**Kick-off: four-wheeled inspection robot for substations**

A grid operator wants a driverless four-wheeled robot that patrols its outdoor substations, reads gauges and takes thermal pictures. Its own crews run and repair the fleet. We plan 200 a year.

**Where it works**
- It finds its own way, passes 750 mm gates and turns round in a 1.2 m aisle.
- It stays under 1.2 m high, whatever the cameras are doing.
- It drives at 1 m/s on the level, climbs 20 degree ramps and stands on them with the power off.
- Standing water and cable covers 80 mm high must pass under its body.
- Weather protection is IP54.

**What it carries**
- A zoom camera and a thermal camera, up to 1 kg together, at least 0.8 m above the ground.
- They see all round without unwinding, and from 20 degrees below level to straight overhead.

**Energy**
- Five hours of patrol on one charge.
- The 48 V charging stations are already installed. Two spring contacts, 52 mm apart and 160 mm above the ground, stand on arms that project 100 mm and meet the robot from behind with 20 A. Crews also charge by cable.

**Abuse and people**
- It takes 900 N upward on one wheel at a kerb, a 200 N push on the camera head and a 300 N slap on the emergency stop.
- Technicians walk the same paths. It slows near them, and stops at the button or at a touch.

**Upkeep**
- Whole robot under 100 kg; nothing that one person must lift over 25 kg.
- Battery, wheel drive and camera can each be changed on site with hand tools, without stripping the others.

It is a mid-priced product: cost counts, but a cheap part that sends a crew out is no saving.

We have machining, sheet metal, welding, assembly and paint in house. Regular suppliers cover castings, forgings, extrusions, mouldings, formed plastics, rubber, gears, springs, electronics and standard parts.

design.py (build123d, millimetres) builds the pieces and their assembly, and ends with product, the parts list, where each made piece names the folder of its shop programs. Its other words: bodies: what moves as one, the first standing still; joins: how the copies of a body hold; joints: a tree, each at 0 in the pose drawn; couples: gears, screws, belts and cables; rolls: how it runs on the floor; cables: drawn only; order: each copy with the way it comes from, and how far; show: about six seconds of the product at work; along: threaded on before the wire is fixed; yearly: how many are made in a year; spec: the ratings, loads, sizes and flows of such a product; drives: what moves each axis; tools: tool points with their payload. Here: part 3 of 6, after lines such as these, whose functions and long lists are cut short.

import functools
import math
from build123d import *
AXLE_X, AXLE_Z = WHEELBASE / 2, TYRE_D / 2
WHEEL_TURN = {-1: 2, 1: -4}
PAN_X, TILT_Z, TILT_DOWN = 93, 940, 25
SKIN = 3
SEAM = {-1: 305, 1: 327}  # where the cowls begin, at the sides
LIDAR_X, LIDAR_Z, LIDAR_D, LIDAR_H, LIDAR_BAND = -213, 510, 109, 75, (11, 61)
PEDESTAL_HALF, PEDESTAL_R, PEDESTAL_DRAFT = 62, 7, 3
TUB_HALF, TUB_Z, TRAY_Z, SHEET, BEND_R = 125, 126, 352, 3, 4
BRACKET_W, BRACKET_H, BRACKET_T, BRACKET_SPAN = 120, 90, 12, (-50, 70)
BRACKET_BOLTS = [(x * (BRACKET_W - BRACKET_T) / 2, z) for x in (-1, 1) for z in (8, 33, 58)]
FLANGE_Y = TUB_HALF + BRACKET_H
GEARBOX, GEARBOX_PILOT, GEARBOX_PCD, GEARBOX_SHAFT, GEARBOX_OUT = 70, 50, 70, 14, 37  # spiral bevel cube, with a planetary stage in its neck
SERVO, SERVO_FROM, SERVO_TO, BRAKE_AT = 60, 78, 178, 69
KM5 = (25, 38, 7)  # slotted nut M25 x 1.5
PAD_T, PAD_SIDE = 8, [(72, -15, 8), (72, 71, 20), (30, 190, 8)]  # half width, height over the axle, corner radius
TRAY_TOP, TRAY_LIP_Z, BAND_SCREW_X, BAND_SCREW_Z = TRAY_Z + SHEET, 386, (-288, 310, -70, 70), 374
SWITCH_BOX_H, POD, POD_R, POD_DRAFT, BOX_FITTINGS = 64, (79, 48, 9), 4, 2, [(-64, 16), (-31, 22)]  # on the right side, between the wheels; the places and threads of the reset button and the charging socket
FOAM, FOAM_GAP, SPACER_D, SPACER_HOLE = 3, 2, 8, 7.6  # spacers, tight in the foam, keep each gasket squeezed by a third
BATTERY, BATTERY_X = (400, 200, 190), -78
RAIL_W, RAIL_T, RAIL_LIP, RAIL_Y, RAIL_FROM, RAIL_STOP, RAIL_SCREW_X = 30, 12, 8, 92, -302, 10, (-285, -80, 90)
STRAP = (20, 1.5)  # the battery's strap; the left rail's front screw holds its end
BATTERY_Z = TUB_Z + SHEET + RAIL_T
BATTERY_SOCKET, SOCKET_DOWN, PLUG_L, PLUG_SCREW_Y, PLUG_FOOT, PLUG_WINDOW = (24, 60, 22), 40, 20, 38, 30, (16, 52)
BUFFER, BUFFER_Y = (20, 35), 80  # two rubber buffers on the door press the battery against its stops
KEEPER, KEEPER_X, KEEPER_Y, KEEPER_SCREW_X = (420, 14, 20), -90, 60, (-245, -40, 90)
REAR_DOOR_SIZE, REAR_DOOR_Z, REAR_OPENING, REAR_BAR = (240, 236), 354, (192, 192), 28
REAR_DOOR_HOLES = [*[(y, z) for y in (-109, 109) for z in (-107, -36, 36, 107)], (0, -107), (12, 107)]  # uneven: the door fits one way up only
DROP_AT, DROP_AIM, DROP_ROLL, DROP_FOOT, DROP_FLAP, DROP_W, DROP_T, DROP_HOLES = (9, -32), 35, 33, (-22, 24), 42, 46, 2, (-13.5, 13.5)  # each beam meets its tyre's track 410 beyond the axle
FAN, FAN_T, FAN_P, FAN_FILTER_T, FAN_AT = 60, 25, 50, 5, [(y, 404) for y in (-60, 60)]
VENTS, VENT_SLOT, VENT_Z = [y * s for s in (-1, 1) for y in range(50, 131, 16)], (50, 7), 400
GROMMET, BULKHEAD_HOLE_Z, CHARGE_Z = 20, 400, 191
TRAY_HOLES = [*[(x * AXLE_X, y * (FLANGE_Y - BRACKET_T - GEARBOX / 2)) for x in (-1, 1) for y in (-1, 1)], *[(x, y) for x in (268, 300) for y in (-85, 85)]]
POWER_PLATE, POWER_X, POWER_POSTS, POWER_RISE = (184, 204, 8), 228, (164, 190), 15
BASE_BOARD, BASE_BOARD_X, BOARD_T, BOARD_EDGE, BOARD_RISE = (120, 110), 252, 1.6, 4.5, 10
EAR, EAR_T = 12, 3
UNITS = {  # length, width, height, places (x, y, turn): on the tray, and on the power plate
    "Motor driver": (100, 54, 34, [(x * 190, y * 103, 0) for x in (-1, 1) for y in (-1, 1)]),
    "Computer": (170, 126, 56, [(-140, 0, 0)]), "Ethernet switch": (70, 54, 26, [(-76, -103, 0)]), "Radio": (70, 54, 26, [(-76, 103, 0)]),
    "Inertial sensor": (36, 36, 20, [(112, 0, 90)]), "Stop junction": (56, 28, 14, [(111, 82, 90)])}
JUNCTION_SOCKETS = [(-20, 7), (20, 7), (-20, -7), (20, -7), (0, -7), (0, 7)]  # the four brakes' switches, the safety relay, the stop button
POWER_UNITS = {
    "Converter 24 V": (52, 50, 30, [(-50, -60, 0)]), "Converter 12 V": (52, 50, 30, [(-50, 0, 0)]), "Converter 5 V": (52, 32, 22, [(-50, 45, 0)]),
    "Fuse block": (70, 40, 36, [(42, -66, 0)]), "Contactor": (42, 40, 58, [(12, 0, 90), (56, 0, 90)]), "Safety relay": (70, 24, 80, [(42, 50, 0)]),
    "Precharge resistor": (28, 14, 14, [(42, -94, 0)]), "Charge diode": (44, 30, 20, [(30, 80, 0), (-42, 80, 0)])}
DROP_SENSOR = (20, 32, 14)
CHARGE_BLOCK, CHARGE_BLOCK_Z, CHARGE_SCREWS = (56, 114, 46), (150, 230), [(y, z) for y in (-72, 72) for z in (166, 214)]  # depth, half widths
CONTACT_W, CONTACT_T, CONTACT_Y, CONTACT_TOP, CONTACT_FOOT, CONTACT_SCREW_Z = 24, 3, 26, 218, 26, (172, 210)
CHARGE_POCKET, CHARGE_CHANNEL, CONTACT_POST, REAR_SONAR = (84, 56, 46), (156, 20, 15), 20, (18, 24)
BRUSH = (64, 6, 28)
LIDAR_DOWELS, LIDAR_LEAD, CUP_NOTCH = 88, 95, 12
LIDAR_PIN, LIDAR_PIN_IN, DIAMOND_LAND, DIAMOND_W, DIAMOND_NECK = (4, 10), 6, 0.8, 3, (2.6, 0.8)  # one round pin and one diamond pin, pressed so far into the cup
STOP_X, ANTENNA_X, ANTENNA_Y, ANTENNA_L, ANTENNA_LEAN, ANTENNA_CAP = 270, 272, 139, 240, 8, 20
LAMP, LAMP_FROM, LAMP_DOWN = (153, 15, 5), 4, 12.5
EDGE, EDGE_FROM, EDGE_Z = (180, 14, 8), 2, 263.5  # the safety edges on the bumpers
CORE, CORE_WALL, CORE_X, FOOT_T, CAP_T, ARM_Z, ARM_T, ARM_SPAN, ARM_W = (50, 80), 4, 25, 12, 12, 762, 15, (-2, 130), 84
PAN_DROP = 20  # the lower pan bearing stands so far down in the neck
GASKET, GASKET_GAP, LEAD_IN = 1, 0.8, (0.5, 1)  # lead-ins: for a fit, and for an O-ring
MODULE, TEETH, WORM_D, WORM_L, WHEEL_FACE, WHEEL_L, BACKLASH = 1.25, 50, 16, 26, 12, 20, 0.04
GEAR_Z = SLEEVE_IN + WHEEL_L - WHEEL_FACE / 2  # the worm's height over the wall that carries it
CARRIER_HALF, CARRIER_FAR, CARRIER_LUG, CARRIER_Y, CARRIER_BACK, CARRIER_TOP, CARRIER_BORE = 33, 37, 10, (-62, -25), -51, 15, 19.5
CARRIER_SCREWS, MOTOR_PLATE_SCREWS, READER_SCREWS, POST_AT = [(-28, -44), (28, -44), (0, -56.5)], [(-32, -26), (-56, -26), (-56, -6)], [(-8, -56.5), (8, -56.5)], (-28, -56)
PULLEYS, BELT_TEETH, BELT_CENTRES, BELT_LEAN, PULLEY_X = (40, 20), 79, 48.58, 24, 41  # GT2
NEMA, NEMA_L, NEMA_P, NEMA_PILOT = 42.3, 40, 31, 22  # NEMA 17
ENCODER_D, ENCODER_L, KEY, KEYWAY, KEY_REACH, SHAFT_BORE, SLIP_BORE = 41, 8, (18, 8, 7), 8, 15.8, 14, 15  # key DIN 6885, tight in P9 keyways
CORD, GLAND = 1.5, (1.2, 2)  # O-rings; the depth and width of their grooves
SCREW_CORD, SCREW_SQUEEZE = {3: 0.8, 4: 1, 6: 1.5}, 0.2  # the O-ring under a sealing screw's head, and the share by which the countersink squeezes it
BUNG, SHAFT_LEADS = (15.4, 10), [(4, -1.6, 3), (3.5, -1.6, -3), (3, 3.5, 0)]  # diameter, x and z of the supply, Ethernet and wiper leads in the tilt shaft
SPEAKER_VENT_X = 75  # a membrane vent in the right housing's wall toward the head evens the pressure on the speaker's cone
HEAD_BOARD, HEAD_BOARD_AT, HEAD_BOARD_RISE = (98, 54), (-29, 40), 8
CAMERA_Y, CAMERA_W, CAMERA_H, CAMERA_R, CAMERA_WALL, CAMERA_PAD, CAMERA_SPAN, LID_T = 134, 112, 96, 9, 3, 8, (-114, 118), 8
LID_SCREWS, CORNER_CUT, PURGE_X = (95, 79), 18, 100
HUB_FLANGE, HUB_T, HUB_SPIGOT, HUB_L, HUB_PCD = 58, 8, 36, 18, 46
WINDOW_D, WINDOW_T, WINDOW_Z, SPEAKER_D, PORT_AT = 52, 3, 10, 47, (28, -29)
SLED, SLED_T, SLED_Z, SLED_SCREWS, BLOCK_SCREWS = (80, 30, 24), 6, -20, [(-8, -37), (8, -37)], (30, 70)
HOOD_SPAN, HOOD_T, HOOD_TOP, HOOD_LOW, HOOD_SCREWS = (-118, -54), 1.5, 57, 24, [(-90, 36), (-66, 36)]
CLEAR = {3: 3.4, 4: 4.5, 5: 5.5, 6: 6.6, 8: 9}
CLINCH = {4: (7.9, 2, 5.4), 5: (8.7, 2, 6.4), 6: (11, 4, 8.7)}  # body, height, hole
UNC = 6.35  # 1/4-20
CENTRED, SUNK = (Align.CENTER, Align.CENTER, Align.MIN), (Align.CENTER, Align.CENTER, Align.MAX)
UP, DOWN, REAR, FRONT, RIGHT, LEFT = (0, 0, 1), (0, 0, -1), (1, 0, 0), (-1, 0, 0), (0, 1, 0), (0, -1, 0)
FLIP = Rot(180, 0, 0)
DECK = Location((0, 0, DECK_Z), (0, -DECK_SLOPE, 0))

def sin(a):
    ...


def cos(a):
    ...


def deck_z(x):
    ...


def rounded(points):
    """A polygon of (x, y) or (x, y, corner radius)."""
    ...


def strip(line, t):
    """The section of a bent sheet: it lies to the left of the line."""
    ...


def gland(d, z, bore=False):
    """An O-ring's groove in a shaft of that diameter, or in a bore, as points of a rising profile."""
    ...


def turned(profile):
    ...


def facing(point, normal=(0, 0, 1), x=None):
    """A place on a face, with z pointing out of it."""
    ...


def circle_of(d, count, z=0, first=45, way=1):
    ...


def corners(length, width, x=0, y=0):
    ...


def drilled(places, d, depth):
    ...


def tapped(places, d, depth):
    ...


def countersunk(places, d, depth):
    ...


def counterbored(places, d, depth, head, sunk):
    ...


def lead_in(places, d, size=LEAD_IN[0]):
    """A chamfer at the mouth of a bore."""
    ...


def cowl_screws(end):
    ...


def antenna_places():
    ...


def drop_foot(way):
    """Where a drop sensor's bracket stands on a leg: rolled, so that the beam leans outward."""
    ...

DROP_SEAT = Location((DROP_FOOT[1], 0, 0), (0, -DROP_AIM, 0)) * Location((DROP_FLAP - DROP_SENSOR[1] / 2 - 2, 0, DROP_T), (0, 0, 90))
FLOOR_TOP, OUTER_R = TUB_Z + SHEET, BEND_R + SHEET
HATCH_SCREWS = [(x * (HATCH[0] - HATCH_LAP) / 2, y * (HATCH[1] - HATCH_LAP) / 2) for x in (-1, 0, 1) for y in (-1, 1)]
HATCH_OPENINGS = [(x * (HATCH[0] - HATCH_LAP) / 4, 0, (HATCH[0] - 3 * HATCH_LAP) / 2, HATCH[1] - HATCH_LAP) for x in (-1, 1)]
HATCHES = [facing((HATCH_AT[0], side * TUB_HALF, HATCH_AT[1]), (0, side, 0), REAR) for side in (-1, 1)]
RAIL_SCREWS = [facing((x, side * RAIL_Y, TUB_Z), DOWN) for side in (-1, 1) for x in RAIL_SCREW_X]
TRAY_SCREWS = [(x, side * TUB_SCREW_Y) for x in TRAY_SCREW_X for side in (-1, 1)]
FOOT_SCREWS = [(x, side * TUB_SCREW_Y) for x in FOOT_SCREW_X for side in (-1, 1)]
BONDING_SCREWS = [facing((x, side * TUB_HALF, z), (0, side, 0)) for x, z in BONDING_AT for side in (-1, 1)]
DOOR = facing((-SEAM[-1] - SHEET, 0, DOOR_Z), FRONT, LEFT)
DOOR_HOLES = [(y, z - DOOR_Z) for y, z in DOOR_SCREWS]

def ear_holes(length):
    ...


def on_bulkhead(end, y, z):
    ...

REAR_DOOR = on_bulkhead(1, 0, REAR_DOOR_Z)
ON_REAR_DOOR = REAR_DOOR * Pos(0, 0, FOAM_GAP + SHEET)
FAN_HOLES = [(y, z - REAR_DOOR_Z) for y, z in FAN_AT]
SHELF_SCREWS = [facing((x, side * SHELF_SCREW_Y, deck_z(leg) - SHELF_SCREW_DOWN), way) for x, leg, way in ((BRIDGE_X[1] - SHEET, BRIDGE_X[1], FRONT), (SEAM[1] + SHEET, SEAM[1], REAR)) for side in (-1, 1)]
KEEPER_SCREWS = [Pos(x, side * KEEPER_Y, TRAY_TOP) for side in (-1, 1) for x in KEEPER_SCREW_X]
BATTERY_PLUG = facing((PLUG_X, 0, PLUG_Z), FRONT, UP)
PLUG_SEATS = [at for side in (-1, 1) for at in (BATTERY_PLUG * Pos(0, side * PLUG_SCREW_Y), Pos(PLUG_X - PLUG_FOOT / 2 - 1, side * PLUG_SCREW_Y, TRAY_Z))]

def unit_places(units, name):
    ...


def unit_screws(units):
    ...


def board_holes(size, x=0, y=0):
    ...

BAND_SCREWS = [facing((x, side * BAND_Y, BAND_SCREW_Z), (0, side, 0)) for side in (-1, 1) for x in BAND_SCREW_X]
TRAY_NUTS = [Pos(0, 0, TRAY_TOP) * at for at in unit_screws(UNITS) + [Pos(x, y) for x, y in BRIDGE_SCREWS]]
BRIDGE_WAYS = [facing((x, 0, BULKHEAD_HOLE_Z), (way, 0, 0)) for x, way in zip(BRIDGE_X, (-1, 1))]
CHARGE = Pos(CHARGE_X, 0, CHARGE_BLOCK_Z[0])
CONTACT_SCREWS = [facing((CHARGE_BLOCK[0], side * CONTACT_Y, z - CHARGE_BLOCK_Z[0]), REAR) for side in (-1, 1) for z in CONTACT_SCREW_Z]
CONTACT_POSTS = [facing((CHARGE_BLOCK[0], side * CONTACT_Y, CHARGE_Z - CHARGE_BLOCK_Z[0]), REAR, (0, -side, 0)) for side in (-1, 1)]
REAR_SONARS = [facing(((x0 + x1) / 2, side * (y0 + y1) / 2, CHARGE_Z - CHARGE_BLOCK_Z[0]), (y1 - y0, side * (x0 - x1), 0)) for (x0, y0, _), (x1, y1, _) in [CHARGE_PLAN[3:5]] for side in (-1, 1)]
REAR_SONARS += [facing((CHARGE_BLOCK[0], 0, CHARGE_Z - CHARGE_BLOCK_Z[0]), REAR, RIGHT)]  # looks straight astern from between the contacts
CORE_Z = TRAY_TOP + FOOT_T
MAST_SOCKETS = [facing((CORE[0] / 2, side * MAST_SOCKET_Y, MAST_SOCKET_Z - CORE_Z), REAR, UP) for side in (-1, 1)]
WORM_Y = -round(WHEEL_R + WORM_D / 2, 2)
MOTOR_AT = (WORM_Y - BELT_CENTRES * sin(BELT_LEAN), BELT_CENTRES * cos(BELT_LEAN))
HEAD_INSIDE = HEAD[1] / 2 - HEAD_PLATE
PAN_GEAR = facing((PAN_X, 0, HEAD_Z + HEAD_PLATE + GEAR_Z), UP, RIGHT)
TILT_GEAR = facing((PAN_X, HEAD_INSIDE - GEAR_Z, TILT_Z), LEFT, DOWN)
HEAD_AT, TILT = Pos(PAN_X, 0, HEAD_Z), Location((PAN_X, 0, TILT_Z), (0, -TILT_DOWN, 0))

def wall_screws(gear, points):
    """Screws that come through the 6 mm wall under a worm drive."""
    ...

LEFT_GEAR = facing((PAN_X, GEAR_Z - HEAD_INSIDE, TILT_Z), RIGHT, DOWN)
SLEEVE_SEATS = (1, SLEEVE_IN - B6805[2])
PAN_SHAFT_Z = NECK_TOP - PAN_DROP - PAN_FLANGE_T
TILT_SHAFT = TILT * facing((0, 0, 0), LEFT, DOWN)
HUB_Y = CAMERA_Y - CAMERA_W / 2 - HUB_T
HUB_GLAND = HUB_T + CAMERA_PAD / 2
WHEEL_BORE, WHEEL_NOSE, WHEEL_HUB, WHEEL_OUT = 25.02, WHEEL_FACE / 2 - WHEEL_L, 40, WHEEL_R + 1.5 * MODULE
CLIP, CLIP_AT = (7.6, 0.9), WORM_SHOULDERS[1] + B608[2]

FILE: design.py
def make_motor_plate():
    (y, z), half = MOTOR_AT, NEMA / 2
    with BuildPart() as plate:
        with BuildSketch():
            add(rounded([(CARRIER_Y[1], 3 - GEAR_Z, 3), (CARRIER_Y[1], CARRIER_TOP, 5), (y + half, z - half + 5, 5), (y + half, z + half, 4), (y - half, z + half, 4), (y - half, z - half, 5), (CARRIER_Y[0] - 1, 0, 5), (CARRIER_Y[0] - 1, 3 - GEAR_Z, 3)]))
            with Locations(*MOTOR_PLATE_SCREWS):
                SlotCenterToCenter(1.5, CLEAR[4], rotation=90 + BELT_LEAN, mode=Mode.SUBTRACT)  # to tighten the belt
        extrude(amount=SHEET)
        drilled([Pos(WORM_Y, 0, SHEET)], 17, SHEET)
        drilled([Pos(y, z, SHEET)], NEMA_PILOT + 0.3, SHEET)  # NEMA 17
        drilled([Pos(a, b, SHEET) for a, b in corners(NEMA_P, NEMA_P, y, z)], CLEAR[3], SHEET)
    return plate.part


def make_slip_ring_arm():
    """Takes the slip ring's rotor round with the head."""
    with BuildPart() as arm:
        with BuildSketch():
            with Locations((POST_AT[0] / 2, POST_AT[1] / 2)):
                SlotCenterToCenter(math.hypot(*POST_AT), 13, rotation=math.degrees(math.atan2(POST_AT[1], POST_AT[0])))
            with Locations((0, 2.25)):
                SlotCenterToCenter(4.5, 15, rotation=90)
                SlotCenterToCenter(4.5, 7.2, rotation=90, mode=Mode.SUBTRACT)  # lets the worm be pushed into mesh
        extrude(amount=SHEET)
        drilled([Pos(*POST_AT, SHEET)], CLEAR[3], SHEET)
    return arm.part


HUB_PROFILE = [(WHEEL_BORE / 2, 0, 0.5), (HUB_FLANGE / 2, 0, 0.5), (HUB_FLANGE / 2, HUB_T, 0.3), (HUB_SPIGOT / 2 - 0.02, HUB_T), *gland(HUB_SPIGOT - 0.04, HUB_GLAND),
               (HUB_SPIGOT / 2 - 0.02, HUB_L, 0.5), (WHEEL_BORE / 2, HUB_L, 0.5), *gland(WHEEL_BORE, HUB_GLAND, True)[::-1]]  # the shaft's O-ring passes no cross hole
HUB_SET_SCREWS = [facing((way * HUB_FLANGE / 2, 0, HUB_T / 2), (way, 0, 0)) for way in (-1, 1)]


def make_tilt_hub():
    with BuildPart() as hub:
        add(turned(HUB_PROFILE))
        countersunk(circle_of(HUB_PCD, 4, way=-1), 4, HUB_T)
        drilled(HUB_SET_SCREWS, 4, HUB_FLANGE / 2)
    return hub.part


# The camera housings: x to the rear, z up, origin on the tilt axis.
CAMERAS = {side: TILT * Pos(0, side * CAMERA_Y, 0) for side in (-1, 1)}
TUBE_SPAN = (CAMERA_SPAN[0] + LID_T + GASKET_GAP, CAMERA_SPAN[1] - LID_T - GASKET_GAP)
FRONT_LID, REAR_LID = facing((CAMERA_SPAN[0] + LID_T, 0, 0), FRONT, LEFT), facing((CAMERA_SPAN[1] - LID_T, 0, 0), REAR, RIGHT)
HOOD_HOLES = [facing((x, way * CAMERA_W / 2, z), (0, way, 0)) for way in (-1, 1) for x, z in HOOD_SCREWS]
SPEAKER_VENT = facing((SPEAKER_VENT_X, -CAMERA_W / 2, 0), LEFT)


def camera_section(side=0):
    """With a side, the wall toward the head is thickened for the hub."""
    y, z, c = CAMERA_W / 2 - CAMERA_WALL, CAMERA_H / 2 - CAMERA_WALL, CORNER_CUT
    room = []
    for way in (1, -1):
        pad = (CAMERA_PAD - CAMERA_WALL) * (way == -side)
        room += [(way * (y - c), -way * z, 3), (way * (y - pad), -way * (z - c + pad), 3), (way * (y - pad), way * (z - c + pad), 3), (way * (y - c), way * z, 3)]
    with BuildSketch() as section:
        RectangleRounded(CAMERA_W, CAMERA_H, CAMERA_R)
        add(rounded(room), mode=Mode.SUBTRACT)
    return section.sketch


def camera_tube(side):
    hub = facing((0, -side * CAMERA_W / 2, 0), (0, -side, 0), DOWN)
    with BuildPart() as tube:
        with BuildSketch(Plane.YZ.offset(TUBE_SPAN[0])):
            add(camera_section(side))
        extrude(amount=TUBE_SPAN[1] - TUBE_SPAN[0])
        drilled([hub], HUB_SPIGOT, CAMERA_PAD)
        lead_in([hub], HUB_SPIGOT, LEAD_IN[1])
        drilled([hub * at for at in circle_of(HUB_PCD, 4)], 4, CAMERA_PAD)
        tapped([facing((x, y, z), (way, 0, 0)) for x, way in zip(TUBE_SPAN, (-1, 1)) for y, z in corners(*LID_SCREWS)], 4, 9)
        tapped(HOOD_HOLES, 3, 5.5)
        drilled([facing((PURGE_X, side * CAMERA_W / 2, 0), (0, side, 0))], 3, CAMERA_WALL)  # to fill it with dry air
        if side > 0:
            drilled([SPEAKER_VENT], 6, CAMERA_PAD)
    return tube.part


def make_left_camera_tube():
    return camera_tube(-1)


def make_right_camera_tube():
    return camera_tube(1)


def make_camera_gasket():
    with BuildPart() as gasket:
        with BuildSketch():
            add(camera_section())
        extrude(amount=GASKET)
        drilled([Pos(y, z, GASKET) for y, z in corners(*LID_SCREWS)], CLEAR[4], GASKET)
    return gasket.part


def camera_lid(window=0):
    with BuildPart() as lid:
        with BuildSketch():
            RectangleRounded(CAMERA_W, CAMERA_H, CAMERA_R)
        extrude(amount=LID_T)
        fillet(lid.edges().group_by(Axis.Z)[-1], 2)
        counterbored([Pos(y, z, LID_T) for y, z in corners(*LID_SCREWS)], 4, LID_T, 8, 4)
        if window:
            drilled([Pos(0, WINDOW_Z, LID_T)], window - 10, LID_T)
            drilled([Pos(0, WINDOW_Z, LID_T)], window + 2, WINDOW_T)
    return lid.part


def make_window_plate():
    with BuildPart() as plate:
        add(camera_lid(WINDOW_D))
        drilled([Pos(way * PORT_AT[0], PORT_AT[1], LID_T) for way in (-1, 1)], 16.2, LID_T)
        tapped([facing((y, z, 0), DOWN) for y, z in SLED_SCREWS], 3, 4.8)
    return plate.part


def make_rear_plate():
    return camera_lid()


def make_speaker_plate():
    return camera_lid(SPEAKER_D)


def make_camera_sled():
    with BuildPart() as sled:
        with BuildSketch(Plane.XZ):
            add(rounded([(SLED[0], SLED_Z), (0, SLED_Z), (0, SLED_Z - SLED[2]), (SLED_T, SLED_Z - SLED[2]), (SLED_T, SLED_Z - SLED_T, 6.5), (SLED[0], SLED_Z - SLED_T)]))
        extrude(amount=SLED[1] / 2, both=True)
        drilled([facing((SLED_T, y, z), REAR) for y, z in SLED_SCREWS] + [Pos(x, 0, SLED_Z) for x in BLOCK_SCREWS], CLEAR[3], SLED_T)
    return sled.part


def make_sun_hood():
    y = CAMERA_W / 2 + HOOD_T
    with BuildPart() as hood:
        with BuildSketch(Plane.YZ.offset(HOOD_SPAN[0])):
            add(strip([(y, HOOD_LOW, 0), (y, HOOD_TOP, 6), (-y, HOOD_TOP, 6), (-y, HOOD_LOW, 0)], HOOD_T))
        extrude(amount=HOOD_SPAN[1] - HOOD_SPAN[0])
        drilled([at * Pos(0, 0, HOOD_T) for at in HOOD_HOLES], 3.6, HOOD_T)
    return hood.part


def board(size):
    with BuildPart() as part:
        with BuildSketch():
            Rectangle(*size)
        extrude(amount=BOARD_T)
        drilled([Pos(x, y, BOARD_T) for x, y in board_holes(size)], 3.2, BOARD_T)
    return part.part


def make_head_board():
    return board(HEAD_BOARD)


def make_controller_board():
    return board(BASE_BOARD)


# ================================================================ bought parts
@functools.cache
def make_screw(standard, d, length):
    key = {3: 2, 4: 2.5, 5: 3, 6: 4, 8: 5}[d] + 0.5 * (standard == "ISO4762") - 0.5 * (standard == "ISO4026")
    wide = {"ISO4762": {3: 5.5, 4: 7, 5: 8.5, 6: 10, 8: 13}[d], "ISO7380": 1.9 * d if d < 6 else 10.5, "ISO10642": 2.24 * d, "ISO4026": d}[standard] / 2
    head = {"ISO4762": [(d / 2, 0), (wide, 0), (wide, d, 0.1 * d), (0, d)],
            "ISO7380": [(d / 2, 0), (wide, 0), (wide, 0.08 * d), (0.85 * wide, 0.27 * d), (0.45 * wide, 0.55 * d), (0, 0.55 * d)],
            "ISO10642": [(d / 2, -0.62 * d), (wide, 0), (0, 0)], "ISO4026": [(wide, 0), (0, 0)]}[standard]
    with BuildPart() as screw:
        add(turned([(0, -length), (d / 2, -length, 0.1 * d), *head]))
        with BuildSketch(Plane.XY.offset(head[-1][1])):
            RegularPolygon(key / 2, 6, major_radius=False)
        extrude(amount=-0.4 * d, mode=Mode.SUBTRACT)
    return screw.part


def screw_ring_centre(d):
    """Of the cord of a sealing screw's O-ring, which hugs the shank: r and z."""
    r = (d + SCREW_CORD[d]) / 2
    return r, r - 1.12 * d + (0.5 - SCREW_SQUEEZE) * SCREW_CORD[d] / sin(45)


def make_sealing_screw(d, length):
    """An ISO 10642 head with a groove beside the shank; the rest of its cone seats metal on metal."""
    top = screw_ring_centre(d)[1] + SCREW_CORD[d] / 2
    with BuildPart() as screw:
        add(make_screw("ISO10642", d, length))
        with Locations((0, 0, top - d)):
            add(make_ring(d, d + 2.2 * SCREW_CORD[d], d), mode=Mode.SUBTRACT)
    return screw.part


def make_sealing_ring(d):
    r, z = screw_ring_centre(d)
    with BuildPart() as ring:
        with Locations((0, 0, z)):
            Torus(r, SCREW_CORD[d] / 2)
    return ring.part


def make_shaft_bung(leads):
    """Slit to each hole, so that it goes round leads that have their plugs on; the holes are drawn as the leads stretch them."""
    d, length = BUNG
    with BuildPart() as bung:
        Cylinder(d / 2, length)
        chamfer(bung.edges().filter_by(GeomType.CIRCLE), LEAD_IN[1])
        for lead_d, x, z in leads:
            drilled([Pos(x, z, length / 2)], lead_d, length)
    return bung.part


def make_pad(length, width, high):
    with BuildPart() as pad:
        Box(length, width, high, align=CENTRED)
        fillet(pad.edges().group_by(Axis.Z)[-1], high / 3)
    return pad.part


def make_ring(bore, outside, length):
    return turned([(bore / 2, 0), (outside / 2, 0), (outside / 2, length), (bore / 2, length)])


def make_clinch_nut(d):
    body, high, hole = CLINCH[d]
    return turned([(d / 2, -0.9), (hole / 2, -0.9), (hole / 2, 0), (body / 2, 0), (body / 2, high), (d / 2, high)])


def make_hexagon(d, flats, length):
    with BuildPart() as part:
        with BuildSketch():
            RegularPolygon(flats / 2, 6, major_radius=False)
            Circle(d / 2, mode=Mode.SUBTRACT)
        extrude(amount=length)
    return part.part


def make_stud_standoff(d, flats, length, stud):
    with BuildPart() as part:
        add(make_hexagon(d, flats, length))
        Cylinder(d / 2, 2, align=CENTRED)
        Cylinder(d / 2, stud, align=SUNK)
    return part.part


def make_inner_ring(size):
    return turned([(size[0] / 2, 0, 0.3), (size[3] / 2, 0), (size[3] / 2, size[2]), (size[0] / 2, size[2], 0.3)])


def make_outer_ring(size):
    return turned([(size[3] / 2 + 0.25, 0), (size[1] / 2, 0, 0.3), (size[1] / 2, size[2], 0.3), (size[3] / 2 + 0.25, size[2])])


def make_shaft_seal(d, outside, w=7):
    r, h = d / 2, (outside - d) / 2
    case = [(0.93, 0), (1, 0.1), (1, 0.9), (0.93, 1), (0.76, 1), (0.72, 0.95), (0.72, 0.28)]
    lip = [(0.3, 0.28), (0.25, 0.42), (0.36, 0.8), (0.3, 0.95), (0.23, 0.95), (0, 0.72), (0.2, 0.28), (0, 0.1), (0, 0.04), (0.22, 0)]
    return turned([(r + a * h, b * w) for a, b in case] + [(r + a * w, b * w) for a, b in lip])


def make_o_ring(bore):
    """The bore as fitted: in a shaft's groove it is stretched a little."""
    with BuildPart() as ring:
        Torus((bore + CORD) / 2, CORD / 2)
    return ring.part


def make_slotted_nut():
    with BuildPart() as nut:
        add(turned([(KM5[0] / 2, 0), (16, 0), (KM5[1] / 2, 1.7), (KM5[1] / 2, KM5[2]), (KM5[0] / 2, KM5[2])]))
        with PolarLocations(KM5[1] / 2, 4):
            Box(4, 5, KM5[2], align=CENTRED, mode=Mode.SUBTRACT)
    return nut.part


def make_key():
    with BuildPart() as key:
        with BuildSketch():
            SlotOverall(*KEY[:2])
        extrude(amount=KEY[2])
    return key.part


def make_circlip():
    with BuildPart() as clip:
        with BuildSketch():
            with Locations((0, 0.3)):
                Circle(5)
            with Locations((-2.1, -5.3), (2.1, -5.3)):
                RectangleRounded(2.4, 3.2, 0.8)
                Circle(0.6, mode=Mode.SUBTRACT)
            Circle(CLIP[0] / 2, mode=Mode.SUBTRACT)
            with Locations((0, -5)):
                Rectangle(1.8, 6, mode=Mode.SUBTRACT)
        extrude(amount=0.8)
    return clip.part


def make_wave_washer(bore, outside, sheet, high):
    edges = [Edge.make_spline([(d / 2 * cos(a), d / 2 * sin(a), (high - sheet) / 2 * (1 + cos(3 * a))) for a in range(0, 360, 10)], periodic=True) for d in (bore, outside)]
    with BuildPart() as washer:
        extrude(Face.make_surface_from_curves(*edges), amount=sheet, dir=UP)
    return washer.part


def make_grommet(bore, panel=SHEET, lip=12.5):
    return turned([(bore / 2, 2, 0.8), (12.5, 2, 0.8), (12.5, 0), (GROMMET / 2, 0), (GROMMET / 2, -panel), (lip, -panel), (lip, -panel - 2, 0.8), (bore / 2, -panel - 2, 0.8)])


def make_gearbox():
    """A 10:1 planetary stage in the neck, a 5:1 spiral bevel stage in the cube; the output face is z = 0, the motor stands along y."""
    with BuildPart() as case:
        Box(GEARBOX, GEARBOX, GEARBOX, align=SUNK)
        chamfer(case.edges().filter_by(Axis.Z), 4)
        Cylinder(GEARBOX_PILOT / 2 - 0.01, 3, align=CENTRED)
        with Locations(facing((0, GEARBOX / 2, -GEARBOX / 2), RIGHT)):
            Cylinder(31, SERVO_FROM - GEARBOX / 2 - 10, align=CENTRED)
        with Locations((0, SERVO_FROM - 5, -GEARBOX / 2)):
            Box(SERVO, 10, SERVO)
        drilled(circle_of(GEARBOX_PCD, 4), 5, 12)
        drilled([Pos(0, 0, 3)], 17.2, 23)
    return case.part


def make_gearbox_output():
    with BuildPart() as shaft:
        add(turned([(0, -19.9), (8.5, -19.9), (8.5, 5), (GEARBOX_SHAFT / 2 - 0.01, 5), (GEARBOX_SHAFT / 2 - 0.01, GEARBOX_OUT, 0.5), (0, GEARBOX_OUT)]))
        with BuildSketch(Plane(facing((4, 0, GEARBOX_OUT - 13), REAR, UP))):
            SlotOverall(20, 4.98)
        extrude(amount=5)
    return shaft.part


def make_servo_motor():
    """Stator, brake and encoder cap, from the flange up."""
    length = SERVO_TO - SERVO_FROM
    with BuildPart() as motor:
        with BuildSketch():
            RectangleRounded(SERVO, SERVO, 9)
        extrude(amount=length - 18)
        Cylinder(SERVO / 2 - 2, length, align=CENTRED)
        fillet(motor.edges().group_by(Axis.Z)[-1], 3)
        for z in (8, length - 44):
            with BuildSketch(Plane.XY.offset(z)):
                Rectangle(SERVO + 2, SERVO + 2)
                RectangleRounded(SERVO - 2, SERVO - 2, 8, mode=Mode.SUBTRACT)
            extrude(amount=1.5, mode=Mode.SUBTRACT)
        with Locations((0, 0, length)):
            Cylinder(9, 4, align=CENTRED)  # its three leads leave here
    return motor.part


def make_battery():
    length, width, high = BATTERY
    with BuildPart() as pack:
        Box(length, width, high, align=CENTRED)
        fillet(pack.edges().filter_by(Axis.Z), 6)
        with BuildSketch(Plane.XY.offset(high / 2)):
            with Locations((-length / 2, 0)):
                RectangleRounded(48, 120, 10)
                Rectangle(34, 100, mode=Mode.SUBTRACT)
        extrude(amount=14)  # handle
        with Locations((length / 2, 0, high - SOCKET_DOWN)):
            Box(*BATTERY_SOCKET)  # drawer connector for power and CAN
    return pack.part


def make_battery_plug():
    """Its pins and guide cones, which stand in the battery's socket, are left out."""
    with BuildPart() as plug:
        Box(BATTERY_SOCKET[2], BATTERY_SOCKET[1], PLUG_L, align=CENTRED)
        chamfer(plug.edges().group_by(Axis.Z)[-1], 1)
        Box(BATTERY_SOCKET[2], 2 * PLUG_SCREW_Y + 14, EAR_T, align=CENTRED)
        drilled([Pos(0, side * PLUG_SCREW_Y, EAR_T) for side in (-1, 1)], CLEAR[4], EAR_T)
    return plug.part


def make_buffer():
    return turned([(2, 0), (BUFFER[0] / 2, 0), (BUFFER[0] / 2, BUFFER[1], 2), (0, BUFFER[1]), (0, 7), (2, 7)])


def make_battery_strap():
    """Stops the battery about 200 out, while the rails still carry it; drawn folded on the floor, before it is hooked to the handle."""
    width, t = STRAP
    with BuildPart() as strap:
        with BuildSketch(Plane.YZ):
            add(strip([(-12, 0), (115, 0), (115, 4), (20, 4), (20, 5), (68, 5)], t))
        extrude(amount=width / 2, both=True)
        with BuildSketch(Plane.XY.offset(5)):
            with Locations((0, 85)):
                SlotOverall(40, 18, rotation=90)
                SlotOverall(32, 10, rotation=90, mode=Mode.SUBTRACT)
        extrude(amount=4)  # snap hook
        drilled([Pos(0, 0, t)], CLEAR[5], t)
    return strap.part


def make_brake_lever():
    """A quarter turn lifts the brake's armature, and it stays so."""
    with BuildPart() as lever:
        Cylinder(6, 7, align=CENTRED)
        with BuildSketch(Plane.XY.offset(4)):
            with Locations((12, 0)):
                SlotCenterToCenter(24, 7)
        extrude(amount=3)
    return lever.part


def make_brake_switch():
    """Both its contacts are closed only while the lever is home on its plunger."""
    with BuildPart() as switch:
        with Locations((13, -10)):
            Box(16, 10, 8, align=CENTRED)
        with Locations(facing((17, -5, 5.5), RIGHT)):
            Cylinder(1.2, 1.5, align=CENTRED)
    return switch.part


def make_eye_bolt():
    """DIN 580 M8."""
    with BuildPart() as bolt:
        add(turned([(0, -13), (4, -13, 0.8), (4, 0), (10, 0), (10, 2.7), (2.2, 6), (0, 6)]))
        with Locations(Location((0, 0, 18), (90, 0, 0))):
            Torus(14, 4)
    return bolt.part


def make_safety_edge():
    with BuildPart() as edge:
        Box(*EDGE, align=CENTRED)
        fillet(edge.edges().group_by(Axis.Z)[-1], 4)
    return edge.part

def make_fan_filter():
    """A guard with its mat."""
    with BuildPart() as guard:
        with BuildSketch():
            RectangleRounded(FAN, FAN, 4)
        extrude(amount=FAN_FILTER_T)
        with Locations((0, 0, FAN_FILTER_T)), GridLocations(8, 0, 5, 1):
            Box(6, 40, 1.5, align=SUNK, mode=Mode.SUBTRACT)
        drilled([Pos(x, y, FAN_FILTER_T) for x, y in corners(FAN_P, FAN_P)], 4.3, FAN_FILTER_T)
    return guard.part


def make_cable_lug():
    """Its barrel is bent up."""
    with BuildPart() as lug:
        with BuildSketch():
            with Locations((4, 0)):
                SlotCenterToCenter(8, 8)
            Circle(2.15, mode=Mode.SUBTRACT)
        extrude(amount=1)
        with Locations((8, 0)):
            Cylinder(2.8, 10, align=CENTRED)
    return lug.part


def make_mast_socket():
    return turned([(0, -6), (4, -6), (4, 0), (6, 0), (6, 3), (4, 3), (4, 9), (0, 9)])


def make_stop_junction():
    """Its six M8 sockets put the stop button and the brakes' switches in series, in both channels."""
    length, width, high, _ = UNITS["Stop junction"]
    with BuildPart() as box:
        with BuildSketch():
            RectangleRounded(length + 2 * EAR, 20, 3)
        extrude(amount=EAR_T)
        Box(length, width, high, align=CENTRED)
        chamfer(box.edges().group_by(Axis.Z)[-1], 1)
        with Locations(*[(x, y, high) for x, y in JUNCTION_SOCKETS]):
            Cylinder(4, 9, align=CENTRED)
        drilled([Pos(0, 0, EAR_T) * at for at in ear_holes(length)], CLEAR[4], EAR_T)
    return box.part


def make_head_plug():
    """10 across: it passes the pan shaft's bore of 15 beside the other plug's lead of 4."""
    return turned([(4, 3.5), (5, 3.5), (5, 18), (3.5, 23), (0, 23), (0, 9), (4, 9)])


def make_vent():
    return turned([(0, -7), (3, -7), (3, 0), (5.5, 0), (5.5, 4.5, 1), (0, 4.5)])


def make_cone_screw():
    """ISO 4027 M4 x 16."""
    with BuildPart() as screw:
        add(turned([(0, -16), (0.2, -16), (2, -14.2), (2, 0), (0, 0)]))
        with BuildSketch():
            RegularPolygon(1, 6, major_radius=False)
        extrude(amount=-2.5, mode=Mode.SUBTRACT)
    return screw.part


def make_lidar_screw():
    """1/4-20 UNC x 3/8."""
    with BuildPart() as screw:
        add(turned([(0, -9.5), (UNC / 2, -9.5, 0.6), (UNC / 2, 0), (4.75, 0), (4.75, UNC, 0.6), (0, UNC)]))
        with BuildSketch(Plane.XY.offset(UNC)):
            RegularPolygon(2.38, 6, major_radius=False)
        extrude(amount=-3, mode=Mode.SUBTRACT)
    return screw.part


def make_unit(length, width, high, fins=0):
    """A cased module with two ears, and a row of sockets on top at its +x end."""
    with BuildPart() as unit:
        with BuildSketch():
            RectangleRounded(length + 2 * EAR, min(width, 30), 3)
        extrude(amount=EAR_T)
        Box(length, width, high - 4, align=CENTRED)
        chamfer(unit.edges().group_by(Axis.Z)[-1], 1)
        with Locations((length / 2 - 8, 0, 0)):
            Box(10, width - 6, high, align=CENTRED)
        if fins:
            with Locations((-8, 0, 0)), GridLocations(0, (width - 8) / (fins - 1), 1, fins):
                Box(length - 22, 2, high, align=CENTRED)
        drilled([Pos(0, 0, EAR_T) * at for at in ear_holes(length)], CLEAR[4], EAR_T)
    return unit.part


def make_fan_frame():
    with BuildPart() as frame:
        with BuildSketch():
            RectangleRounded(FAN, FAN, 4)
            Circle(FAN / 2 - 1.5, mode=Mode.SUBTRACT)
        extrude(amount=FAN_T)
        Cylinder(15.5, 3, align=CENTRED)
        with PolarLocations(22, 3, 90):
            Box(15, 3.5, 3, align=CENTRED)
        drilled([Pos(x, y, FAN_T) for x, y in corners(FAN_P, FAN_P)], 4.3, FAN_T)
    return frame.part


def make_fan_rotor():
    with BuildPart() as rotor:
        with Locations((0, 0, 3)):
            Cylinder(15.5, FAN_T - 3.5, align=CENTRED)
        with Locations((0, 0, FAN_T / 2 + 1.5)), PolarLocations(19, 7):
            Box(14, 1.2, 20, rotation=(45, 0, 0))
    return rotor.part


def make_lidar_body():
    with BuildPart() as lidar:
        add(turned([(0, 0), (LIDAR_D / 2, 0), (LIDAR_D / 2, LIDAR_BAND[0]), (LIDAR_D / 2 - 4, LIDAR_BAND[0]), (LIDAR_D / 2 - 4, LIDAR_BAND[1]), (LIDAR_D / 2, LIDAR_BAND[1]), (LIDAR_D / 2, LIDAR_H - 2, 2), (30, LIDAR_H), (0, LIDAR_H)]))
        with Locations(facing((LIDAR_D / 2 - 2, 0, LIDAR_BAND[0] / 2), REAR)):
            Cylinder(4.5, 14, align=CENTRED)  # the lead's gland
        drilled([FLIP], UNC, 9)
        drilled([Pos(0, y * LIDAR_DOWELS / 2) * FLIP for y in (-1, 1)], 4.05, 5)
    return lidar.part


def make_diamond_pin():
    """Its two lands clock the lidar; between them it is relieved along y, the line to the round pin, so that the holes' distance may stray by 0.13."""
    d, length = LIDAR_PIN
    land_x = math.sqrt(d ** 2 - DIAMOND_LAND ** 2) / 2
    reach = DIAMOND_W / 2 - (DIAMOND_W - DIAMOND_LAND) / 2 * d / land_x
    with BuildPart() as pin:
        Cylinder(d / 2, length, align=CENTRED)
        chamfer(pin.edges().filter_by(GeomType.CIRCLE), LEAD_IN[0])
        with BuildSketch(Plane.XY.offset(LIDAR_PIN_IN)):  # the grinding relief between shank and head
            Circle(d)
            Circle(DIAMOND_NECK[0] / 2, mode=Mode.SUBTRACT)
        extrude(amount=DIAMOND_NECK[1], mode=Mode.SUBTRACT)
        for way in (-1, 1):
            with BuildSketch(Plane.XY.offset(LIDAR_PIN_IN)):
                add(rounded([(-d, way * reach), (0, way * DIAMOND_W / 2), (d, way * reach), (d, way * d), (-d, way * d)]))
            extrude(amount=length, mode=Mode.SUBTRACT)
    return pin.part


def make_lidar_window():
    return make_ring(LIDAR_D - 8, LIDAR_D - 1, LIDAR_BAND[1] - LIDAR_BAND[0])


def make_panel_collar():
    return turned([(0, -13), (11, -13), (11, 0), (17, 0), (17, 9, 1.2), (9.1, 9), (9.1, 0), (0, 0)])


def make_stop_button():
    return turned([(0, 4), (9, 4), (9, 14), (14, 14), (15, 30, 3), (8, 32), (0, 32)])


def make_stop_contacts():
    with BuildPart() as block:
        with Locations((0, 0, -13)):
            Box(20, 20, 8, align=SUNK)
        with Locations((-5, 0, -21), (5, 0, -21)):
            Box(9.7, 20, 26, align=SUNK)
    return block.part


def make_switch_knob():
    with BuildPart() as knob:
        add(turned([(0, 0.1), (9, 0.1), (9, 9.5), (15, 9.5), (15, 13), (0, 13)]))
        with BuildSketch(Plane.XY.offset(13)):
            SlotOverall(30, 8)
        extrude(amount=12)
    return knob.part


def make_switch_contacts():
    with BuildPart() as block:
        with Locations((0, 0, -13)):
            Box(36, 36, 36, align=SUNK)
        chamfer(block.edges().filter_by(Axis.Z), 3)
    return block.part


def make_antenna_base():
    return turned([(0, -12), (6, -12), (6, 0), (14, 0), (14, 5, 2), (6, 12), (4.2, 12), (0, 8)])


def make_antenna_whip():
    """A swivelling rod with two loading coils."""
    thick = [(5, 28, 3.6), (62, 82, 2.8), (160, 190, 2.8)]
    return turned([(0, 0), *[p for z0, z1, r in thick for p in ((1.3, z0 - 2), (r, z0), (r, z1), (1.3, z1 + 2))], (1.3, ANTENNA_L), (0, ANTENNA_L)])


def make_antenna_cap():
    return turned([(1.3, -ANTENNA_CAP), (2.6, -ANTENNA_CAP, 0.5), (2.6, 2, 1.2), (0, 2), (0, 0), (1.3, 0)])


def make_light_strip():
    with BuildPart() as lamp:
        with BuildSketch():
            RectangleRounded(*LAMP[:2], 3)
        extrude(amount=LAMP[2])
        fillet(lamp.edges().group_by(Axis.Z)[-1], 2.5)
    return lamp.part


def make_barrel(d, length):
    """A sensor or lamp in a threaded barrel, with a collar on the panel at z = 0."""
    return turned([(0, -length), (d / 2, -length), (d / 2, 0), (d / 2 + 2.5, 0), (d / 2 + 2.5, 2.5, 1), (d / 2 - 1, 2.5), (d / 2 - 1, 2), (0, 2)])


def make_brush():
    with BuildPart() as brush:
        Box(*BRUSH[:2], 4, align=SUNK)
        with GridLocations(BRUSH[0] / 12, 0, 12, 1):
            Box(2.5, 2, BRUSH[2], align=SUNK)
    return brush.part


def make_stepper():
    with BuildPart() as motor:
        Box(NEMA, NEMA, NEMA_L, align=SUNK)
        chamfer(motor.edges().filter_by(Axis.Z), 4.5)
        Cylinder(NEMA_PILOT / 2, 2, align=CENTRED)
        drilled([Pos(0, 0, 2)], 5.2, 9)
        drilled([Pos(x, y) for x, y in corners(NEMA_P, NEMA_P)], 3, 4.5)
    return motor.part


def make_stepper_shaft():
    with BuildPart() as shaft:
        add(turned([(0, -6.9), (2.5, -6.9), (2.5, 24, 0.3), (0, 24)]))
        with Locations((2, 0, 9)):
            Box(2, 5, 15, align=(Align.MIN, Align.CENTER, Align.MIN), mode=Mode.SUBTRACT)
    return shaft.part


def pulley_screw(teeth):
    """The set screw's thread, the bore, the hub, and how high the screw stands."""
    return (4, 8, 18, 3.5) if teeth > 20 else (3, 5, 16, 3.5)


def make_pulley(teeth):
    d, bore, hub, z = pulley_screw(teeth)
    r = teeth / math.pi - 0.254
    with BuildPart() as pulley:
        add(turned([(bore / 2, 0), (hub / 2, 0), (hub / 2, 7), (r + 1.5, 7), (r + 1.5, 8), (r, 8), (r, 15), (r + 1.5, 15), (r + 1.5, 16), (bore / 2, 16)]))
        with Locations((0, 0, 8)), PolarLocations(r, teeth):
            Box(1.5, 1.2, 7, align=CENTRED, mode=Mode.SUBTRACT)
        drilled([facing((hub / 2 + 1, 0, z), REAR)], d, hub / 2 + 1)
    return pulley.part


def make_belt():
    """Round the large pulley at the origin and the small one along x."""
    r1, r2 = (n / math.pi for n in PULLEYS)
    a = math.asin((r1 - r2) / BELT_CENTRES)

    def loop(h):
        top1, top2 = ((r1 + h) * math.sin(a), (r1 + h) * math.cos(a)), (BELT_CENTRES + (r2 + h) * math.sin(a), (r2 + h) * math.cos(a))
        low1, low2 = (top1[0], -top1[1]), (top2[0], -top2[1])
        return Wire([Edge.make_line(top1, top2), Edge.make_three_point_arc(top2, (BELT_CENTRES + r2 + h, 0), low2), Edge.make_line(low2, low1), Edge.make_three_point_arc(low1, (-r1 - h, 0), top1)])

    outline = [(loop(h) @ ((k + u) / BELT_TEETH)) for k in range(BELT_TEETH) for u, h in ((0.16, -0.254), (0.37, -0.85), (0.63, -0.85), (0.84, -0.254))]
    with BuildPart() as belt:
        extrude(Face(loop(0.376), [Wire.make_polygon(outline)]), amount=6, dir=UP)
    return belt.part


def make_encoder_reader():
    with BuildPart() as reader:
        with Locations((0, CARRIER_Y[0], CARRIER_TOP)):
            Box(24, -CARRIER_Y[0] - ENCODER_D / 2 - 0.4, 3, align=(Align.CENTER, Align.MIN, Align.MIN))
        with Locations((0, -ENCODER_D / 2 - 0.4, CARRIER_TOP)):
            Box(14, 5, 7.5, align=(Align.CENTER, Align.MAX, Align.MAX))
        drilled([Pos(x, y, CARRIER_TOP + 3) for x, y in READER_SCREWS], CLEAR[3], 3)
    return reader.part


def make_slip_ring_stator():
    return turned([(0, -24), (SLIP_BORE / 2 - 0.05, -24), (SLIP_BORE / 2 - 0.05, 0), (11, 0), (11, 2), (3.6, 2), (3.6, -12), (0, -12)])


def make_slip_ring_rotor():
    return make_ring(0, 7, 26)


def camera_block(length, width, lens, reach):
    """A camera module on its sled: x from the window plate's back, the lens on the window's axis."""
    with BuildPart() as block:
        with Locations((reach, 0, SLED_Z)):
            Box(length, width, 2 * (WINDOW_Z - SLED_Z) - 4, align=(Align.MIN, Align.CENTER, Align.MIN))
        chamfer(block.edges().filter_by(Axis.X).group_by(Axis.Z)[-1], 6)
        with Locations(facing((1, 0, WINDOW_Z), REAR)):
            Cylinder(lens / 2, reach, align=CENTRED)
        drilled([facing((x, 0, SLED_Z), DOWN) for x in BLOCK_SCREWS], 3, 7)
    return block.part


def make_speaker():
    with BuildPart() as speaker:
        add(turned([(0, -18), (12, -18), (SPEAKER_D / 2 - 6, -8), (SPEAKER_D / 2 - 6, 0), (SPEAKER_D / 2, 0), (SPEAKER_D / 2, WINDOW_T), (0, WINDOW_T)]))
        drilled([at for d, n in ((12, 6), (24, 12), (36, 18)) for at in circle_of(d, n, WINDOW_T)], 1.6, 0.6)
    return speaker.part


def make_wiper_drive():
    return turned([(0, -42), (8, -42), (8, 0), (10, 0), (10, 2), (2.1, 2), (2.1, -10), (0, -10)])


def make_wiper_arm():
    with BuildPart() as arm:
        with Locations((0, 0, -9.9)):
            Cylinder(2, 14, align=CENTRED)
        with BuildSketch(Plane.XY.offset(3)):
            with Locations((0, 32)):
                SlotCenterToCenter(64, 5, rotation=90)
        extrude(amount=2)
    return arm.part


def make_wiper_blade():
    """Its lip is pressed 0.3 on the glass."""
    with BuildPart() as blade:
        with Locations((0, 46, 3)):
            Box(1.2, 42, 3 + GASKET_GAP + 0.3, align=SUNK)
    return blade.part


# ================================================================ where the copies stand
CORNERS = ["front left", "front right", "rear left", "rear right"]
DRIVES = [facing((end * AXLE_X, 0, AXLE_Z), (0, side, 0), (-side, 0, 0)) for end in (-1, 1) for side in (-1, 1)]
WHEELS = [at * Rot(0, 0, WHEEL_TURN[end]) for at, end in zip(DRIVES, (-1, -1, 1, 1))]
GEARS = [PAN_GEAR, TILT_GEAR]
WORMS = [gear * facing((0, WORM_Y, 0), REAR, RIGHT) * Rot(0, 0, -TEETH * turn % 360) for gear, turn in zip(GEARS, (0, TILT_DOWN))]
STEPPERS = [gear * facing((CARRIER_HALF, *MOTOR_AT), REAR, RIGHT) for gear in GEARS]
SLEEVES = [gear * Pos(0, 0, -GEAR_Z) for gear in (*GEARS, LEFT_GEAR)]
WORM_WHEELS = [PAN_GEAR, TILT_SHAFT * Pos(0, 0, GEAR_Z - HEAD_INSIDE)]
HUBS = [TILT * facing((0, side * HUB_Y, 0), (0, side, 0), DOWN) for side in (-1, 1)]
PAN_SHAFT = facing((PAN_X, 0, PAN_SHAFT_Z), UP, RIGHT)
LIDS = [at * lid_at for at in CAMERAS.values() for lid_at in (FRONT_LID, REAR_LID)]
PORTS = [at * Pos(way * PORT_AT[0], PORT_AT[1], LID_T + GASKET_GAP) for at in LIDS[::2] for way in (1, -1)]
SLEDS = [at * Pos(CAMERA_SPAN[0] + LID_T, 0, 0) for at in CAMERAS.values()]
POWER = Pos(POWER_X, 0, FLOOR_TOP + POWER_RISE + POWER_PLATE[2])
ON_TRAY, LIDAR, STOP = Pos(0, 0, TRAY_TOP), Pos(LIDAR_X, 0, LIDAR_Z), DECK * Pos(STOP_X, 0, GASKET_GAP)
SWITCH_BOX = HATCHES[1] * Pos(0, 0, FOAM_GAP)
BOX_PORTS = [SWITCH_BOX * Pos(x, 0, SWITCH_BOX_H + GASKET_GAP) for x, _ in BOX_FITTINGS]
SWITCH, ANTENNAS = SWITCH_BOX * Pos(HATCH_OPENINGS[1][0], 0, SWITCH_BOX_H + GASKET_GAP), [DECK * at * Pos(0, 0, GASKET_GAP) for at in antenna_places()]
CONTROLLER = Pos(BASE_BOARD_X, 0, TRAY_TOP + BOARD_RISE)
WHIPS = [facing((at * Pos(0, 0, 8)).position, (0, side * sin(ANTENNA_LEAN), cos(ANTENNA_LEAN))) for at, side in zip(ANTENNAS, (-1, 1))]
OUTER_LEGS = [-end * side for end in (-1, 1) for side in (-1, 1)]
DROP_FEET = [at * Pos(0, 0, FLANGE_Y) * drop_foot(way) for at, way in zip(DRIVES, OUTER_LEGS)]
DROPS = [at * DROP_SEAT for at in DROP_FEET]
TERMINALS = [CHARGE * at * Pos(0, 0, -CONTACT_POST) * FLIP for at in CONTACT_POSTS]
MAST_PLUGS = [Pos(CORE_X, 0, CORE_Z) * at for at in MAST_SOCKETS]
CARRIER_SEATS = [at for gear in GEARS for at in wall_screws(gear, CARRIER_SCREWS)]
SHELL_POST = PEDESTAL_HALF - SKIN - CORE[1] / 2
GEARBOX_Y, PAD_Y = FLANGE_Y - BRACKET_T, TUB_HALF - SHEET - PAD_T
COWL_SCREWS = cowl_screws(-1) + cowl_screws(1)
HEAD_BEARINGS = [SLEEVES[0] * Pos(0, 0, SLEEVE_SEATS[0] - PAN_DROP), *[at * Pos(0, 0, SLEEVE_SEATS[1]) for at in SLEEVES]]


def up(places, z, *more):
    """The places, raised along their own z, each with every one of the further places on it."""
    return [at * Pos(0, 0, z) * m for at in places for m in more or [Pos()]]


def spots(points, z=0):
    return [Pos(x, y, z) for x, y in points]


def behind(places, depth):
    """For nuts: on the far face of what the screws pass."""
    return up(places, -depth, FLIP)


LID_SEATS = [*up(HATCHES, 0, *spots(HATCH_SCREWS)), *up([DOOR], 0, *spots(DOOR_HOLES)), *up([REAR_DOOR], 0, *spots(REAR_DOOR_HOLES))]
FANS, SUNK_FOAM = up([ON_REAR_DOOR], FAN_T, *[at * FLIP for at in spots(FAN_HOLES)]), (FOAM_GAP - FOAM) / 2
MOTORS = up(DRIVES, GEARBOX_Y, facing((0, SERVO_FROM, -GEARBOX / 2), RIGHT, REAR))
BRAKE_LEVERS = up(MOTORS, BRAKE_AT, facing((0, -SERVO / 2, 0), LEFT, REAR))
UNDER = -(GASKET + GASKET_GAP) / 2  # a rubber seal, squeezed by a fifth under what stands on it
PLACES = {
    # chassis
    "Left tub half": [Pos()], "Right tub half": [Pos()], "Front bulkhead": [Pos()], "Rear bulkhead": [Pos()], "Axle pad": up(DRIVES, PAD_Y),
    "Pad nut": behind(up(DRIVES, PAD_Y, *spots(BRACKET_BOLTS)), 0),
    "Tub nut": behind(spots(TRAY_SCREWS + FOOT_SCREWS, TRAY_Z), SHEET), "Bonding screw": BONDING_SCREWS, "Bonding nut": behind(BONDING_SCREWS, SHEET),
    "Wall nut": behind(LID_SEATS + up(COWL_SCREWS, -SKIN), SHEET), "Gasket spacer": LID_SEATS + behind(SHELF_SCREWS[2:], SHEET),
    "Service gasket": up(HATCHES, SUNK_FOAM), "Service cover": up(HATCHES[:1], FOAM_GAP), "Service screw": up(HATCHES, FOAM_GAP + SHEET, *spots(HATCH_SCREWS)),
    "Panel seal": up([SWITCH, STOP], UNDER), "Switch collar": [SWITCH], "Switch knob": [SWITCH], "Switch contacts": [SWITCH], "Switch nut": behind([SWITCH], GASKET_GAP + SHEET),
    "Switch box": [SWITCH_BOX], "Reset button": BOX_PORTS[:1], "Box seal": up(BOX_PORTS[:1], UNDER), "Box nut": behind(BOX_PORTS[:1], GASKET_GAP + SHEET),
    "Charge socket": BOX_PORTS[1:], "Socket seal": up(BOX_PORTS[1:], UNDER), "Socket nut": behind(BOX_PORTS[1:], GASKET_GAP + SHEET),
    "Left rail": [Pos(0, -RAIL_Y, FLOOR_TOP)], "Right rail": [Pos(0, RAIL_Y, FLOOR_TOP)], "Rail screw": RAIL_SCREWS, "Battery strap": [Pos(RAIL_SCREW_X[0], -RAIL_Y, FLOOR_TOP)],
    "Battery": [Pos(BATTERY_X, 0, BATTERY_Z)], "Battery plug": [BATTERY_PLUG], "Plug bracket": [Pos()], "Plug screw": up(PLUG_SEATS, SHEET), "Plug nut": behind(PLUG_SEATS, SHEET),
    "Battery keeper": [Pos(KEEPER_X, side * KEEPER_Y, TRAY_Z) * FLIP for side in (-1, 1)], "Keeper screw": KEEPER_SCREWS,
    "Door gasket": up([DOOR], SUNK_FOAM), "Battery door": up([DOOR], FOAM_GAP), "Door screw": up([DOOR], FOAM_GAP + SHEET, *spots(DOOR_HOLES)),
    "Battery buffer": behind(up([DOOR], FOAM_GAP, *spots([(-BUFFER_Y, 0), (BUFFER_Y, 0)])), 0), "Battery screw": up([DOOR], FOAM_GAP + SHEET, *spots([(-BUFFER_Y, 0), (BUFFER_Y, 0)])),
    "Drop sensor": DROPS, "Drop sensor screw": up(DROPS, EAR_T, *ear_holes(DROP_SENSOR[0])), "Drop sensor nut": behind(up(DROPS, 0, *ear_holes(DROP_SENSOR[0])), DROP_T),
    "Drop bracket": DROP_FEET, "Drop bracket screw": up(DROP_FEET, DROP_T, *[Pos(x, 0) for x in DROP_HOLES]),
    "Charge block": [CHARGE], "Charge block screw": behind([on_bulkhead(1, *p) for p in CHARGE_SCREWS], SHEET), "Charge contact": [CHARGE * Pos(0, way * CONTACT_Y, 0) for way in (-1, 1)],
    "Contact screw": [CHARGE * at * Pos(0, 0, CONTACT_T) for at in CONTACT_SCREWS], "Contact nut": behind([CHARGE * at for at in CONTACT_SCREWS], CHARGE_BLOCK[0] - CHARGE_POCKET[2]),
    "Contact post": up(TERMINALS, -CONTACT_POST), "Contact post screw": [CHARGE * at * Pos(0, 0, CONTACT_T) for at in CONTACT_POSTS], "Cable lug": TERMINALS, "Terminal screw": up(TERMINALS, 1),
    "Rear sonar": [CHARGE * at for at in REAR_SONARS],
    "Brush": [CHARGE * Location((27, way * 76, 0), (0, 0, -way * 57)) for way in (-1, 1)],
    "Power post": spots(corners(*POWER_POSTS, POWER_X), FLOOR_TOP), "Power post screw": behind(spots(corners(*POWER_POSTS, POWER_X), FLOOR_TOP), SHEET),
    "Power plate": up([POWER], -POWER_PLATE[2]), "Power plate screw": up([POWER], 0, *spots(corners(*POWER_POSTS))), "Power unit screw": up([POWER], EAR_T, *unit_screws(POWER_UNITS)),
    **{name: up([POWER], 0, *unit_places(POWER_UNITS, name)) for name in POWER_UNITS},
    "Tray": [Pos()], "Tray screw": spots(TRAY_SCREWS, TRAY_TOP), "Tray nut": behind(TRAY_NUTS + up(BAND_SCREWS, -SKIN), SHEET),
    "Grommet": [*spots(TRAY_HOLES[4:], TRAY_TOP), *BRIDGE_WAYS],
    "Sealing grommet": [*spots(TRAY_HOLES[:4], TRAY_TOP), on_bulkhead(-1, 0, BULKHEAD_HOLE_Z), on_bulkhead(1, 0, CHARGE_Z), ON_REAR_DOOR * Pos(0, BULKHEAD_HOLE_Z - REAR_DOOR_Z)],
    **{name: up([ON_TRAY], 0, *unit_places(UNITS, name)) for name in UNITS}, "Unit screw": up([ON_TRAY], EAR_T, *unit_screws(UNITS)),
    "Junction plug": up(unit_places(UNITS, "Stop junction"), TRAY_TOP + UNITS["Stop junction"][2], *spots(JUNCTION_SOCKETS)),
    "Controller post": spots(board_holes(BASE_BOARD, BASE_BOARD_X), TRAY_TOP), "Controller post screw": behind(spots(board_holes(BASE_BOARD, BASE_BOARD_X), TRAY_TOP), SHEET),
    "Controller board": [CONTROLLER], "Controller screw": up([CONTROLLER], BOARD_T, *spots(board_holes(BASE_BOARD))),
    **{f"{name} bay seal": [facing((end * SEAM[end], 0, deck_z(end * SEAM[end])), (-end, 0, 0), (0, -end, 0))] for name, end in (("Front", -1), ("Rear", 1))},
    "Filter mat": [on_bulkhead(-1, side * (VENTS[-1] + VENTS[-6]) / 2, VENT_Z) for side in (-1, 1)],
